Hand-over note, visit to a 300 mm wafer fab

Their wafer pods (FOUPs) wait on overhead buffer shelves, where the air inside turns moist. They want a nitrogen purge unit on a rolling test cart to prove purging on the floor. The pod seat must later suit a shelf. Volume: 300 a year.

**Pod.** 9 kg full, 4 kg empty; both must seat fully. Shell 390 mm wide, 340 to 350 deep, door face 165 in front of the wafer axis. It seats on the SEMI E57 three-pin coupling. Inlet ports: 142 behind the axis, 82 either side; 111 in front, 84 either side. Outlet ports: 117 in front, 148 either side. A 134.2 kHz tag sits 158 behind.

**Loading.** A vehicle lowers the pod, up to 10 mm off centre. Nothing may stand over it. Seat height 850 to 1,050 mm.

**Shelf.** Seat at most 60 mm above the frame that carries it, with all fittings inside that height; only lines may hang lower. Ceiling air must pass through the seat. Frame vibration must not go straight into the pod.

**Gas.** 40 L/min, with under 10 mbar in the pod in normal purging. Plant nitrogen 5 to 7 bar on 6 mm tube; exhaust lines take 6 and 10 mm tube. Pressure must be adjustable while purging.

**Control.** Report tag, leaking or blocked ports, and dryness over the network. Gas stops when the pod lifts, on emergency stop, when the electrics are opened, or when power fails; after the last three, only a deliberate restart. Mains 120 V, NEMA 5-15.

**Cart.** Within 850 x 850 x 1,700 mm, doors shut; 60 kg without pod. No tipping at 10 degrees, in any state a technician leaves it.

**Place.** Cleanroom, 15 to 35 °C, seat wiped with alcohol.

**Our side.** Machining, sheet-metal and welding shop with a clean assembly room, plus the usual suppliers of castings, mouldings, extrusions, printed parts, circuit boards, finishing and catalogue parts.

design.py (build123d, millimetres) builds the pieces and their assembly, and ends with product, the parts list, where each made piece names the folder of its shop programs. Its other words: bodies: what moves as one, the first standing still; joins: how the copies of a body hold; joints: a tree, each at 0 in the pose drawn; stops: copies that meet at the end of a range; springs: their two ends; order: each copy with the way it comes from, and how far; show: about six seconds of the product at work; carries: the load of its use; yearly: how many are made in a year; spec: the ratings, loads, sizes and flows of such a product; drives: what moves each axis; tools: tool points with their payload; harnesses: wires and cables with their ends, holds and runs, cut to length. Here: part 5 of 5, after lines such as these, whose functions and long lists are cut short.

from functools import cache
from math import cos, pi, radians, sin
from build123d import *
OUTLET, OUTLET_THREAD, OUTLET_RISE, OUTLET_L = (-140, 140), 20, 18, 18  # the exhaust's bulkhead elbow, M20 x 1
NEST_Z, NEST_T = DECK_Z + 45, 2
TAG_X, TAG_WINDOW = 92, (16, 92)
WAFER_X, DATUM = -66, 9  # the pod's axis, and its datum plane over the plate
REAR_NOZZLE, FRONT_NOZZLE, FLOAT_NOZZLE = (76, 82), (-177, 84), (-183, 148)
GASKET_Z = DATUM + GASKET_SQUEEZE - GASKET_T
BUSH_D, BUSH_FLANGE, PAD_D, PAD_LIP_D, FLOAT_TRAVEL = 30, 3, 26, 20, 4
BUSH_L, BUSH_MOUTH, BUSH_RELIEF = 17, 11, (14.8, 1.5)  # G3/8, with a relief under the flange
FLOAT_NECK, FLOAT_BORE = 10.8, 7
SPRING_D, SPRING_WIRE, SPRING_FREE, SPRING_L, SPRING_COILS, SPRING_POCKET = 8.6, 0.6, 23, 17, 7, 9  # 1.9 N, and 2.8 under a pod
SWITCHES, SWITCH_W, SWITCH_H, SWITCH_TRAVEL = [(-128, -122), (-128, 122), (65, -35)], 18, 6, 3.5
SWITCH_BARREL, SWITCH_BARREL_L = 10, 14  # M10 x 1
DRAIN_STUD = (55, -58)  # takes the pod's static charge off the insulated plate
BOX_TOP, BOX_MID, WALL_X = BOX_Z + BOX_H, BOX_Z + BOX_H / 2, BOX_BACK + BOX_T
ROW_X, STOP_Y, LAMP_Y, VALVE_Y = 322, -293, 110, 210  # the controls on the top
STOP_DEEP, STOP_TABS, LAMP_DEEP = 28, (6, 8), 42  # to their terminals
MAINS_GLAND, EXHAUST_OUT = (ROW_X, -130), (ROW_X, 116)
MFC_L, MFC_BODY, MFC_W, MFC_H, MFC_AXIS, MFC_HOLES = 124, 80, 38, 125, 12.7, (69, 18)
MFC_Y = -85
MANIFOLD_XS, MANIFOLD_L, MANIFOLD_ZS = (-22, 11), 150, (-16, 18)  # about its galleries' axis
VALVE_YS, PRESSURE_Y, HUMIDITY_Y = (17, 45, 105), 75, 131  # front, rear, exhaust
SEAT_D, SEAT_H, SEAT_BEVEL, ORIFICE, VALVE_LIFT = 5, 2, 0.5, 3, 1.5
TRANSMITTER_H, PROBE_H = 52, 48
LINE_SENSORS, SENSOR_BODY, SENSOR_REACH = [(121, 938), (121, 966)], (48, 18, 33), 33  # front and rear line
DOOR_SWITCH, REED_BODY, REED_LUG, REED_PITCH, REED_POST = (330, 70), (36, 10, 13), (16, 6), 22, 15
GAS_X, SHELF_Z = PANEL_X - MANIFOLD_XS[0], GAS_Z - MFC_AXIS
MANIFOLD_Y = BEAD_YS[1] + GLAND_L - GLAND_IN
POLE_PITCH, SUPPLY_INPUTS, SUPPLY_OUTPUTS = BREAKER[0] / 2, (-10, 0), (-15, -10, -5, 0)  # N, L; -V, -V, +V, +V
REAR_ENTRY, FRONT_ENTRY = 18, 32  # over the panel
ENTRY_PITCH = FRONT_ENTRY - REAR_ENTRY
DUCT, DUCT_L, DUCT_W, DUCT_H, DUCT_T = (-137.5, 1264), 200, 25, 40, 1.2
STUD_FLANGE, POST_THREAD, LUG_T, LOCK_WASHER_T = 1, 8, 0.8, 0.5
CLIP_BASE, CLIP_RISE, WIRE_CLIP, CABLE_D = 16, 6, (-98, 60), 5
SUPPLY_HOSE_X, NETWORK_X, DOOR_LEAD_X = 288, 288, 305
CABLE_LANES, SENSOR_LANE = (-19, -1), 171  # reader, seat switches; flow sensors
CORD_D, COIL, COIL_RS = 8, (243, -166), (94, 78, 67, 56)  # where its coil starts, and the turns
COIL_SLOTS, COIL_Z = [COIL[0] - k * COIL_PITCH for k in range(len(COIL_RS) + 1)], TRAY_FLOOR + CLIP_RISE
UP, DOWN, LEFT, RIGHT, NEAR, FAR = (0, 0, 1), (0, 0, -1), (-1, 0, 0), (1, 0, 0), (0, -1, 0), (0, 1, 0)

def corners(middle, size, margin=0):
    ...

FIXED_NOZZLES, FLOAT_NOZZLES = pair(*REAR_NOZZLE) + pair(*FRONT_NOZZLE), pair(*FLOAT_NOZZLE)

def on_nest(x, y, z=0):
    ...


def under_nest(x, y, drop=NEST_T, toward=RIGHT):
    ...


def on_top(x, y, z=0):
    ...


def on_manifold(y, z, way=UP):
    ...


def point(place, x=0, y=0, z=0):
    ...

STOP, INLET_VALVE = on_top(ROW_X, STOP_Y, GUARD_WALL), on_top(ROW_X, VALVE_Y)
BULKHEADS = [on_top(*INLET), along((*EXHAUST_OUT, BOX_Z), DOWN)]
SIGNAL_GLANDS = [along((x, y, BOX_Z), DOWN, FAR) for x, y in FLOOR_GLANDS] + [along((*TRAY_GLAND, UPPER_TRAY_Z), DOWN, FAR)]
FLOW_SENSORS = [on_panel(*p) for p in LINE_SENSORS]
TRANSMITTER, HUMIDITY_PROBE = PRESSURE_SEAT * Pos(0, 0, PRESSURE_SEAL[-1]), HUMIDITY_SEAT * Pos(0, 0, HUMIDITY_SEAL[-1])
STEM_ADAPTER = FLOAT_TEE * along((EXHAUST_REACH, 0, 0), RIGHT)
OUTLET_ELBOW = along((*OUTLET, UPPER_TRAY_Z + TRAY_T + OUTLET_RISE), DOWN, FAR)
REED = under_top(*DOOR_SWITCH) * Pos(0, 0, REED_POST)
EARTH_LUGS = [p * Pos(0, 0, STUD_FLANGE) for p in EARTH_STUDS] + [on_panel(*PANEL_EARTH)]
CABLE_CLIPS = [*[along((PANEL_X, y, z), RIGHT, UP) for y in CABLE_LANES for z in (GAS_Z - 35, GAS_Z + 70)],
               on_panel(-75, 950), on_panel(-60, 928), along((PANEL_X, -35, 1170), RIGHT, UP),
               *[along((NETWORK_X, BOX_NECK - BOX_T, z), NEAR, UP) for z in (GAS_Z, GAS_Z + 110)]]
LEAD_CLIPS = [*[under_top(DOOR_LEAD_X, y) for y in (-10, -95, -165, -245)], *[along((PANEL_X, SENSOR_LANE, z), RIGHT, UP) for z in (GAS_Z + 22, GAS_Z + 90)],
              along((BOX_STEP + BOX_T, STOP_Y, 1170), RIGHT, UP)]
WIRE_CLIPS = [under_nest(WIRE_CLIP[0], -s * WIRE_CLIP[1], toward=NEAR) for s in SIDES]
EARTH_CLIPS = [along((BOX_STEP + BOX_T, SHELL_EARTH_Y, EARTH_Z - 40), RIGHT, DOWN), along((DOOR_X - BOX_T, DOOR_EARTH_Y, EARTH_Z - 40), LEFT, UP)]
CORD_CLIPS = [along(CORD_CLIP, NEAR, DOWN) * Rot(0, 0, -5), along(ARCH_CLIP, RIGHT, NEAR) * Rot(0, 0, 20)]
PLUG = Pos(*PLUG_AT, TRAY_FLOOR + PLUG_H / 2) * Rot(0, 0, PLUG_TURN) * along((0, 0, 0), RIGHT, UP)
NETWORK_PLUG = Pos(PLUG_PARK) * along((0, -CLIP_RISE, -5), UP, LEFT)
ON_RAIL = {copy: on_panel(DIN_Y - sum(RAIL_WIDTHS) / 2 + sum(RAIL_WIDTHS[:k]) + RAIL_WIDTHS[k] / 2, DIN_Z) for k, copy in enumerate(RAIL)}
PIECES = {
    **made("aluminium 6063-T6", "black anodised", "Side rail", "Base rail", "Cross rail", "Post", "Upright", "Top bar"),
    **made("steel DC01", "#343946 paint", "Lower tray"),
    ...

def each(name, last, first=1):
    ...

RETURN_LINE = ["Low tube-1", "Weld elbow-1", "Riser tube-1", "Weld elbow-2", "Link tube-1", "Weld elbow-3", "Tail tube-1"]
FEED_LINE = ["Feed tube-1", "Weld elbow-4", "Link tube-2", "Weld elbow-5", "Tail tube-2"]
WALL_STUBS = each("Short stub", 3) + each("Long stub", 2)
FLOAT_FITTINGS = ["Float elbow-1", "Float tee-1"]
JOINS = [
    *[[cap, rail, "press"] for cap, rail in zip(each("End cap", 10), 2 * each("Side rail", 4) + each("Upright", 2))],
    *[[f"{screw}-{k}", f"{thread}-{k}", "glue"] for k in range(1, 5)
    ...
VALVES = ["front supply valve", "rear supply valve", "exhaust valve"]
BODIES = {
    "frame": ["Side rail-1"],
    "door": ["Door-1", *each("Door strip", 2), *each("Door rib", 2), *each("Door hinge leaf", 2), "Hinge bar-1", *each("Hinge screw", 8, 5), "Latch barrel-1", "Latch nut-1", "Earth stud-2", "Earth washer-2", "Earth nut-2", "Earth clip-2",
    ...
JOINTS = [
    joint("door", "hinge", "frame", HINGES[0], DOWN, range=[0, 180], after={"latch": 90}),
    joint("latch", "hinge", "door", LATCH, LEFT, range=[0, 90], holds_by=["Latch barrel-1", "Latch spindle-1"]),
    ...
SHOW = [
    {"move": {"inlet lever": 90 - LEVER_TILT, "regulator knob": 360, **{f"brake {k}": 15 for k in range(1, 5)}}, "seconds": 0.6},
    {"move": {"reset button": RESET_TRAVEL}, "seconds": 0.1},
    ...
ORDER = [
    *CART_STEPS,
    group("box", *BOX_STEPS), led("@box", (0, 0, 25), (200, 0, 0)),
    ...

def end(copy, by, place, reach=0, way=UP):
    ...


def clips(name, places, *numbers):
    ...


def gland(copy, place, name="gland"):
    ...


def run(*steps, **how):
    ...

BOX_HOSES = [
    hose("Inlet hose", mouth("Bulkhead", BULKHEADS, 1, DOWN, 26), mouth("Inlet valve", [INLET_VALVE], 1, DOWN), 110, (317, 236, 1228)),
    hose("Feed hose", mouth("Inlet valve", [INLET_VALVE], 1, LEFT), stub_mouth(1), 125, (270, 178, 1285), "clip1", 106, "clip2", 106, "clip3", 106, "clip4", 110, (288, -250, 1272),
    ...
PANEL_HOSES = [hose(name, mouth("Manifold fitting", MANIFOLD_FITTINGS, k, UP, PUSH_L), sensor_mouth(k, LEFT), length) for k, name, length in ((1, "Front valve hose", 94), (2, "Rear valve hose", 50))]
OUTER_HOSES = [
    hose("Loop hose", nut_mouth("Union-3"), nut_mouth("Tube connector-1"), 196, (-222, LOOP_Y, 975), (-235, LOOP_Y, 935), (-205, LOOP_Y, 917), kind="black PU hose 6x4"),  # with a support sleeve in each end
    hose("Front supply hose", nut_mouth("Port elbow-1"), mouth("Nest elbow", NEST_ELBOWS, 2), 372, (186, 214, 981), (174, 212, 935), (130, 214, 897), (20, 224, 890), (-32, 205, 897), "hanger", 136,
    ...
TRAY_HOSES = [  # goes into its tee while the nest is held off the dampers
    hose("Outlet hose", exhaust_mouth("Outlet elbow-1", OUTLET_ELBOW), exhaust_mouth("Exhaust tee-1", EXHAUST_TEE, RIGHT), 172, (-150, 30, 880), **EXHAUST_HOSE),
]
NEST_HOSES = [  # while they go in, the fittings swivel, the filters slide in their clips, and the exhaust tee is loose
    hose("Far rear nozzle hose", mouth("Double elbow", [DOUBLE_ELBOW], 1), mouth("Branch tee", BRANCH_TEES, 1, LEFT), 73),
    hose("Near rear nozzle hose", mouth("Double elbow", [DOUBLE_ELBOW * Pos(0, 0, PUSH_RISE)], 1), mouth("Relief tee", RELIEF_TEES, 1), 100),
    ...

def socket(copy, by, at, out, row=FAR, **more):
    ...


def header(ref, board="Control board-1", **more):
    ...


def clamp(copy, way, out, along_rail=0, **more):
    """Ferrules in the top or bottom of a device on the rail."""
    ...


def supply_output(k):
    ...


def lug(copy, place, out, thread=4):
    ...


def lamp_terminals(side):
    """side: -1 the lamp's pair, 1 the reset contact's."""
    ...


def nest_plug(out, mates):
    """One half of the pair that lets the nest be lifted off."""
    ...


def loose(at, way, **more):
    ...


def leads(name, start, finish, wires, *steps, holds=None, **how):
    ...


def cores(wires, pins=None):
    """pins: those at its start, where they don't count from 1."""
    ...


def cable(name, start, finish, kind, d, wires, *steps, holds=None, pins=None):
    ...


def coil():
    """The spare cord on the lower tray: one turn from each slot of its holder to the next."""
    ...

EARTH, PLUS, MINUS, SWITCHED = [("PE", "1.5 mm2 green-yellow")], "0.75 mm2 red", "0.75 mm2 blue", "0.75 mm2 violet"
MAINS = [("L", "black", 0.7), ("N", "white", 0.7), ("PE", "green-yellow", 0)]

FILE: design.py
SEATS = [(f"SEAT{k}{pole}", colour, 0.01) for k in (1, 2, 3) for pole, colour in (("_COM", "black"), ("", "grey"))] + [("DRAIN", "green", 0)]
PANEL_WIRING = [
    leads("Supply feed", clamp("Breaker-1", DOWN, REAR_ENTRY, pitch=POLE_PITCH), clamp("Power supply-1", DOWN, REAR_ENTRY, sum(SUPPLY_INPUTS) / 2, row=NEAR, pitch=SUPPLY_INPUTS[1] - SUPPLY_INPUTS[0]),
          [("L1", "1 mm2 black", 0.7), ("N1", "1 mm2 white", 0.7)], 100, (256, -171, 1092), cover="sleeve"),
    leads("Panel earth", clamp("Earth terminal-2", DOWN, REAR_ENTRY), lug("Panel stud-1", EARTH_LUGS[2], NEAR), EARTH, 65, (248, -244, 1108)),
    leads("Zero volt bond", clamp("Earth terminal-2", DOWN, FRONT_ENTRY), clamp("Terminal-2", DOWN, FRONT_ENTRY), [("PE>GND", "1 mm2 green-yellow")], 60, (267, -234, 1112)),
    leads("Minus lead", supply_output(0), clamp("Terminal-2", UP, REAR_ENTRY), [("GND", MINUS, 1.1)], 42, (253, -216, 1233)),
    leads("Plus lead", supply_output(2), clamp("Terminal-1", UP, REAR_ENTRY), [("+24V", PLUS, 0.4)], 65, (253, -214, 1240)),
    leads("Contact feed", supply_output(3), clamp("Relay-1", UP, REAR_ENTRY), [("+24V", PLUS, 0.7)], 70, (253, -214, 1246)),
    leads("Relay plus", clamp("Terminal-1", DOWN, REAR_ENTRY), clamp("Relay-1", DOWN, REAR_ENTRY), [("+24V", "AWG24 red", 0.05)], 50, (253, -234, 1110)),
    leads("Relay minus", supply_output(1), clamp("Relay-1", UP, FRONT_ENTRY + ENTRY_PITCH), [("GND", "AWG24 blue", 0.05)], 70, (272, -218, 1245)),
    {"name": "Board supply",
     "ends": {"board": header("J1"), **{name: clamp(copy, UP, FRONT_ENTRY) for name, copy in (("contact", "Relay-1"), ("plus", "Terminal-1"), ("minus", "Terminal-2"))}},
     "holds": {"y": loose(point(ON_RAIL["Terminal-1"], -1, 70, FRONT_ENTRY), UP)},
     "runs": [run("y", 273, (267, -231, 1256), (264, -212, 1267), (260, -130, DUCT[1]), (264, -40, DUCT[1]), (284, -6, 1254), "board", **{"in": "Duct-1"}), run("plus", 34, "y"), run("minus", 35, "y"), run("contact", 20, "y")],
     "wires": [["+24VS", "contact.1", "board.1", SWITCHED, 0.7], ["GND", "minus.1", "board.2", MINUS, 1.1], ["+24V", "plus.1", "board.3", PLUS, 0.4]]},
    *[leads(f"Valve leads {k}", end(f"Solenoid-{k}", "lead", on_manifold(y, MANIFOLD_ZS[1] + 28), 17, RIGHT), header(f"J{4 + k}", keyed="label"),
            [("V24S", "AWG24 red", 0.17), (f"VALVE{k}", "AWG24 black", 0.17)], 135, (292, MANIFOLD_Y + y + 4, 1130)) for k, y in enumerate(VALVE_YS, 1)],
    *[cable(f"{name} cable", {**end(f"{name}-1", "M12 4", place, height), "exit": list(RIGHT), "keyed": "label"}, header(ref, keyed="label"), "2x0.2 sensor cable", 3.8,
            [("V24F", "brown", 0.02), (net, "white", 0.02)], 115, (305, point(place)[1], 1152))
      for name, place, height, ref, net in (("Pressure transmitter", TRANSMITTER, TRANSMITTER_H, "J8", "PRESSURE"), ("Humidity probe", HUMIDITY_PROBE, PROBE_H, "J9", "HUMIDITY"))],
    cable("Flow controller cable", socket("Flow controller-1", "D-sub 9", (GAS_X, MFC_Y, SHELF_Z + MFC_H), UP), header("J3"), "5x0.25 cable", 4.8,
          [("V24S", "brown", 0.2), ("GND", "blue", 0.2), ("FLOW_SET", "white", 0.01), ("FLOW", "black", 0.01), ("GND", "grey", 0.01)], 148, (270, -70, 1205), (288, -20, 1208), pins=(3, 4, 6, 2, 7)),
    {"name": "Flow sensors",
     "ends": {**{f"s{k}": end(f"Flow sensor-{k}", "lead", p * Pos(0, 0, SENSOR_BODY[2] - 4), SENSOR_BODY[0] / 2, RIGHT) for k, p in enumerate(FLOW_SENSORS, 1)}, "board": header("J12")},
     "holds": {"y": loose((250, SENSOR_LANE, 998), (-0.5, 0, 1)), **clips("Lead clip", LEAD_CLIPS, 5, 6)},
     "runs": [run("s1", 80, (268, 168, 955), "y"), run("s2", 52, "y"), run("y", 57, "clip5", 68, "clip6", 100, (272, 162, 1165), "board")],
     "wires": [[net, f"s{k}.{pin}", f"board.{3 * k + pin - 3}", f"AWG26 {colour}", amps]
               for k in (1, 2) for pin, (net, colour, amps) in enumerate((("V24F", "red", 0.035), ("GND", "blue", 0.035), (f"LINE{k}", "white", 0.001)), 1)]},
    cable("Reader cable", header("J1", "Reader board-1"), header("J2"), "2x2x0.25 twisted cable", CABLE_D,
          [("+24V>V24", "brown", 0.1), ("GND", "blue", 0.1), ("BUS_A", "white", 0.02), ("BUS_B", "black", 0.02)],
          115, (280, -130, 960), "clip5", 90, (241, -32, 960), "clip1", 105, "clip2", 74, "clip7", 145, (262, -32, 1225), (286, -12, 1232), holds=clips("Cable clip", CABLE_CLIPS, 5, 1, 2, 7)),
]
WIRING = [
    {"name": "Mains cord",
     "ends": {"plug": end("Mains plug-1", "mould", PLUG, 0, DOWN), "strip": loose((*MAINS_GLAND, BOX_TOP - 25), DOWN, by="strip"),
              "breaker": clamp("Breaker-1", UP, FRONT_ENTRY, pitch=POLE_PITCH), "earth": clamp("Earth terminal-1", UP, FRONT_ENTRY)},
     "holds": {**gland("Mains gland-1", on_top(*MAINS_GLAND)), "y": loose((303, -142, 1246), LEFT), **clips("Cord clip", CORD_CLIPS, 1, 2),
               **{f"slot{k}": loose((x, COIL[1], COIL_Z), FAR, by="Cord holder-1") for k, x in enumerate(COIL_SLOTS, 1)}},
     "runs": [run("gland", 197, (320, -148, 1355), (312, -212, 1381), "clip2", 612, (308, -337, 1325), (310, -360, 1242), (309, -361, 1175), (305, -349, 1048), (298, -331, 922),
                  "clip1", 744, (272, -322, 560), (270, -323, 340), (256, -290, 210), (246, -226, 127), "slot1", *coil(), 185, (190, -122, 120), (155, -102, 124), (124, -124, 122), "plug"),
              run("gland", 32, "strip"), run("strip", 39, "y", 49, "breaker", cover="sleeve"), run("y", 140, (288, -170, 1243), (280, -240, 1236), "earth")],
     "cables": [{"kind": "3x1.5 black mains cable", "d": CORD_D, "from": "plug", "to": "strip", "cores": cores(MAINS)}],
     "wires": [[net, f"strip.{k}", to, f"1.5 mm2 {colour}", amps] for k, ((net, colour, amps), to) in enumerate(zip(MAINS, ("breaker.1", "breaker.2", "earth.1")), 1)]},
    leads("Shell earth", clamp("Earth terminal-1", DOWN, REAR_ENTRY), lug("Earth stud-1", EARTH_LUGS[0], FAR), EARTH, 100, (265, -252, 1104), (296, -256, 1112)),
    leads("Door earth", clamp("Earth terminal-1", DOWN, FRONT_ENTRY), lug("Earth stud-2", EARTH_LUGS[1], DOWN), EARTH, 105, (288, -266, 1110), "clip1", 195, (330, -280, 997), "clip2", 30,
          holds=clips("Earth clip", EARTH_CLIPS, 1, 2)),
    {"name": "Stop loop",
     "ends": {"button": socket("Stop button-1", "spade 2.8", point(STOP, z=-STOP_DEEP), DOWN, pins={str(k): point(STOP, *p, -STOP_DEEP) for k, p in enumerate(corners((0, 0), STOP_TABS), 1)}),
              "relay": clamp("Relay-1", DOWN, FRONT_ENTRY + 2 * ENTRY_PITCH, row=RIGHT, pitch=ENTRY_PITCH), "reset": lamp_terminals(1),
              "door": end("Door switch-1", "lead", REED * Pos(0, 0, REED_LUG[1] / 2), REED_LUG[0] / 2, NEAR)},
     "holds": {"y": loose((310, STOP_Y, 1200), UP), "y2": loose((DOOR_LEAD_X, 25, 1286), NEAR), **clips("Lead clip", LEAD_CLIPS, 1, 2, 3, 4, 7)},
     "runs": [run("relay", 148, (305, -248, 1090), (320, -266, 1110), "clip7", 31, "y", 66, "button", cover="sleeve"), run("door", 60, "y2"), run("reset", 125, (316, 80, 1236), "y2"),
              run("y2", 37, "clip1", 85, "clip2", 70, "clip3", 80, "clip4", 120, (306, -280, 1262), "y")],
     "wires": [[net, start, finish, f"AWG24 {colour}", 0.01] for net, start, finish, colour in (
         ("S11", "relay.1", "button.1", "violet"), ("STOP", "button.2", "door.1", "violet"), ("DOOR", "door.2", "button.4", "violet"), ("S12", "button.3", "relay.2", "violet"),
         ("S11", "button.1", "reset.1", "grey"), ("S34", "reset.2", "relay.3", "grey"))]},
    leads("Lamp leads", lamp_terminals(-1), header("J10", keyed="label"), [("V24F", "AWG24 red", 0.02), ("LAMP", "AWG24 black", 0.02)], 96, (298, LAMP_Y, 1228)),
    cable("Antenna cable", socket("Antenna-1", "M8 3", (TAG_X + TAG_WINDOW[0] / 2 + 1, 0, NEST_Z - 9), RIGHT), header("J2", "Reader board-1", fitted_in_place=True), "2x0.25 black cable", CABLE_D,
          [("ANT1", "white", 0.15), ("ANT2", "brown", 0.15)], 150, (175, -10, 918), (222, -34, 884), "tray", 620, (231, -50, 720), (255, -100, 650), (290, -190, 632),
          (322, -262, 680), (334, -285, 760), "gland", 150, (325, -272, 932), (305, -236, 956),
          holds={**gland("Signal gland-4", SIGNAL_GLANDS[3], "tray"), **gland("Signal gland-2", SIGNAL_GLANDS[1])}),
    cable("Network cable", end("Network plug-1", "mould", NETWORK_PLUG, 0, DOWN), header("J11", out=list(FAR), fitted_in_place=True), "black Cat6", CABLE_D, [],
          1060, (284, 255, 190), (282, 170, 136), (284, 85, 180), (290, 65, 290), (304, 160, 570), "gland", 150, (310, 247, 945), (296, 262, 990), "clip8", 111, "clip9", 150,
          holds={**gland("Signal gland-3", SIGNAL_GLANDS[2]), **clips("Cable clip", CABLE_CLIPS, 8, 9)}),
    {"name": "Seat switches",
     "ends": {**{f"s{k}": end(f"Seat switch-{k}", "lead", on_nest(*p), SWITCH_BARREL_L, DOWN) for k, p in enumerate(SWITCHES, 1)}, "s4": lug("Drain stud-1", under_nest(*DRAIN_STUD, NEST_T + STUD_FLANGE), NEAR, 3),
              "plug": nest_plug(LEFT, "Seat cable.a")},
     "holds": {**clips("Wire clip", WIRE_CLIPS, 1, 2), "y1": loose((-90, -122, 890), RIGHT), "y2": loose((35, -130, 860), RIGHT)},
     "runs": [run("s2", 85, "clip1", 122, "clip2", 80, "y1", 134, "y2", 30, "plug"), run("s1", 60, "y1"), run("s3", 140, (30, -70, 875), "y2"), run("s4", 130, (40, -100, 905), (12, -122, 872), "y2")],
     "wires": [[net, f"s{k // 2 + 1}.{k % 2 + 1}", f"plug.{k + 1}", f"0.14 mm2 {colour}", amps] for k, (net, colour, amps) in enumerate(SEATS)]},
    cable("Seat cable", nest_plug(RIGHT, "Seat switches.plug"), header("J4", fitted_in_place=True), "7x0.14 black cable", CABLE_D, SEATS,
          185, (160, -113, 856), (225, -116, 856), "gland", 78, "clip6", 115, (241, -12, 942), "clip3", 105, "clip4", 115, (275, 8, 1160),
          holds={**gland("Signal gland-1", SIGNAL_GLANDS[0]), **clips("Cable clip", CABLE_CLIPS, 6, 3, 4)}),
]
LAID_AFTER = {"Outlet nut-1": TRAY_HOSES, "Board screw-1": PANEL_WIRING + PANEL_HOSES, "Door gasket-1": BOX_HOSES, "Exhaust tee-1": NEST_HOSES}
HARNESSES = [*[{**line, "after": copy} for copy, lines in LAID_AFTER.items() for line in lines], *OUTER_HOSES, *WIRING]

# Toward the box it tips at 16 degrees, and at 14 with the door half open; with the castors turned inward, at 14 and 12.
product = {
    "name": "Overhead buffer FOUP nitrogen purge unit",
    "yearly": 300,
    "pieces": PIECES,
    "bodies": BODIES,
    "joins": JOINS,
    "joints": JOINTS,
    "stops": [*[{"joint": "door", "at": 180, "between": [f"Door hinge leaf-{k}", f"Box hinge leaf-{k}"]} for k in (1, 2)],
              *[{"joint": f"float nozzle {k}", "at": travel, "between": [f"Float nozzle-{k}", stop]}
                for k, fitting in enumerate(FLOAT_FITTINGS, 1) for stop, travel in ((f"Float bush-{k}", 0), (fitting, FLOAT_TRAVEL))]],
    "springs": [{"copy": f"Float spring-{k}", "from": ["frame", point(on_nest(*p, -BUSH_L))], "to": [f"float nozzle {k}", point(on_nest(*p, SPRING_L - BUSH_L))]} for k, p in enumerate(FLOAT_NOZZLES, 1)],
    "drives": [{"joint": valve, "by": [f"Solenoid-{k}", f"Solenoid plunger-{k}"], "rated": 8, "peak": 12, "speed": 75, "brake": False} for k, valve in enumerate(VALVES, 1)],
    "tools": [{"on": "Nest plate-1", "at": [WAFER_X, 0, NEST_Z + DATUM], "payload_kg": 9}],
    "carries": [{"on": each("Locating pin", 3), "newtons": 90}],
    "harnesses": HARNESSES,
    "order": ORDER,
    "show": SHOW,
    "spec": {
        "grams": 56000,
        "wafer": 300, "volts": 120, "watts": 40, "bar": 7, "range_c": [15, 35], "meets": ["N2"],
        "wetted": [*WALL_STUBS, *each("Wall boss", 5), *RETURN_LINE, *FEED_LINE, "Link tube-3", "Inlet tube-1", "Manifold-1",
                   *each("Valve O-ring", 3), *each("Port seal lip", 3), "Transmitter seal lip-1", "Probe seal lip-1",
                   *each("Fixed nozzle", 4), *each("Nozzle gasket", 4), *each("Float nozzle", 2), *each("Float pad", 2), *each("Float bush", 2)],
        "flows": [*[{"of": "nitrogen", "bar": bar, "in": start, "out": finish, "open": {valve: VALVE_LIFT}, "shut": {valve: 0}, "bore": ORIFICE} for valve, bar, start, finish in zip(
            VALVES, (4, 4, 0.01), (point(BULKHEADS[0]), point(BULKHEADS[0]), point(STEM_ADAPTER)),
            (point(on_nest(*FRONT_NOZZLE, GASKET_Z)), point(on_nest(*REAR_NOZZLE, GASKET_Z)), point(BULKHEADS[1])))],
                  {"of": "nitrogen", "bar": 0.01, "in": point(on_nest(*FLOAT_NOZZLE, DATUM)), "out": point(OUTLET_ELBOW, z=OUTLET_RISE), "bore": FLOAT_BORE}],
        "mates": [["Nest plate-1", "load port", [WAFER_X, 0, NEST_Z + DATUM], list(UP)]],
    },
}
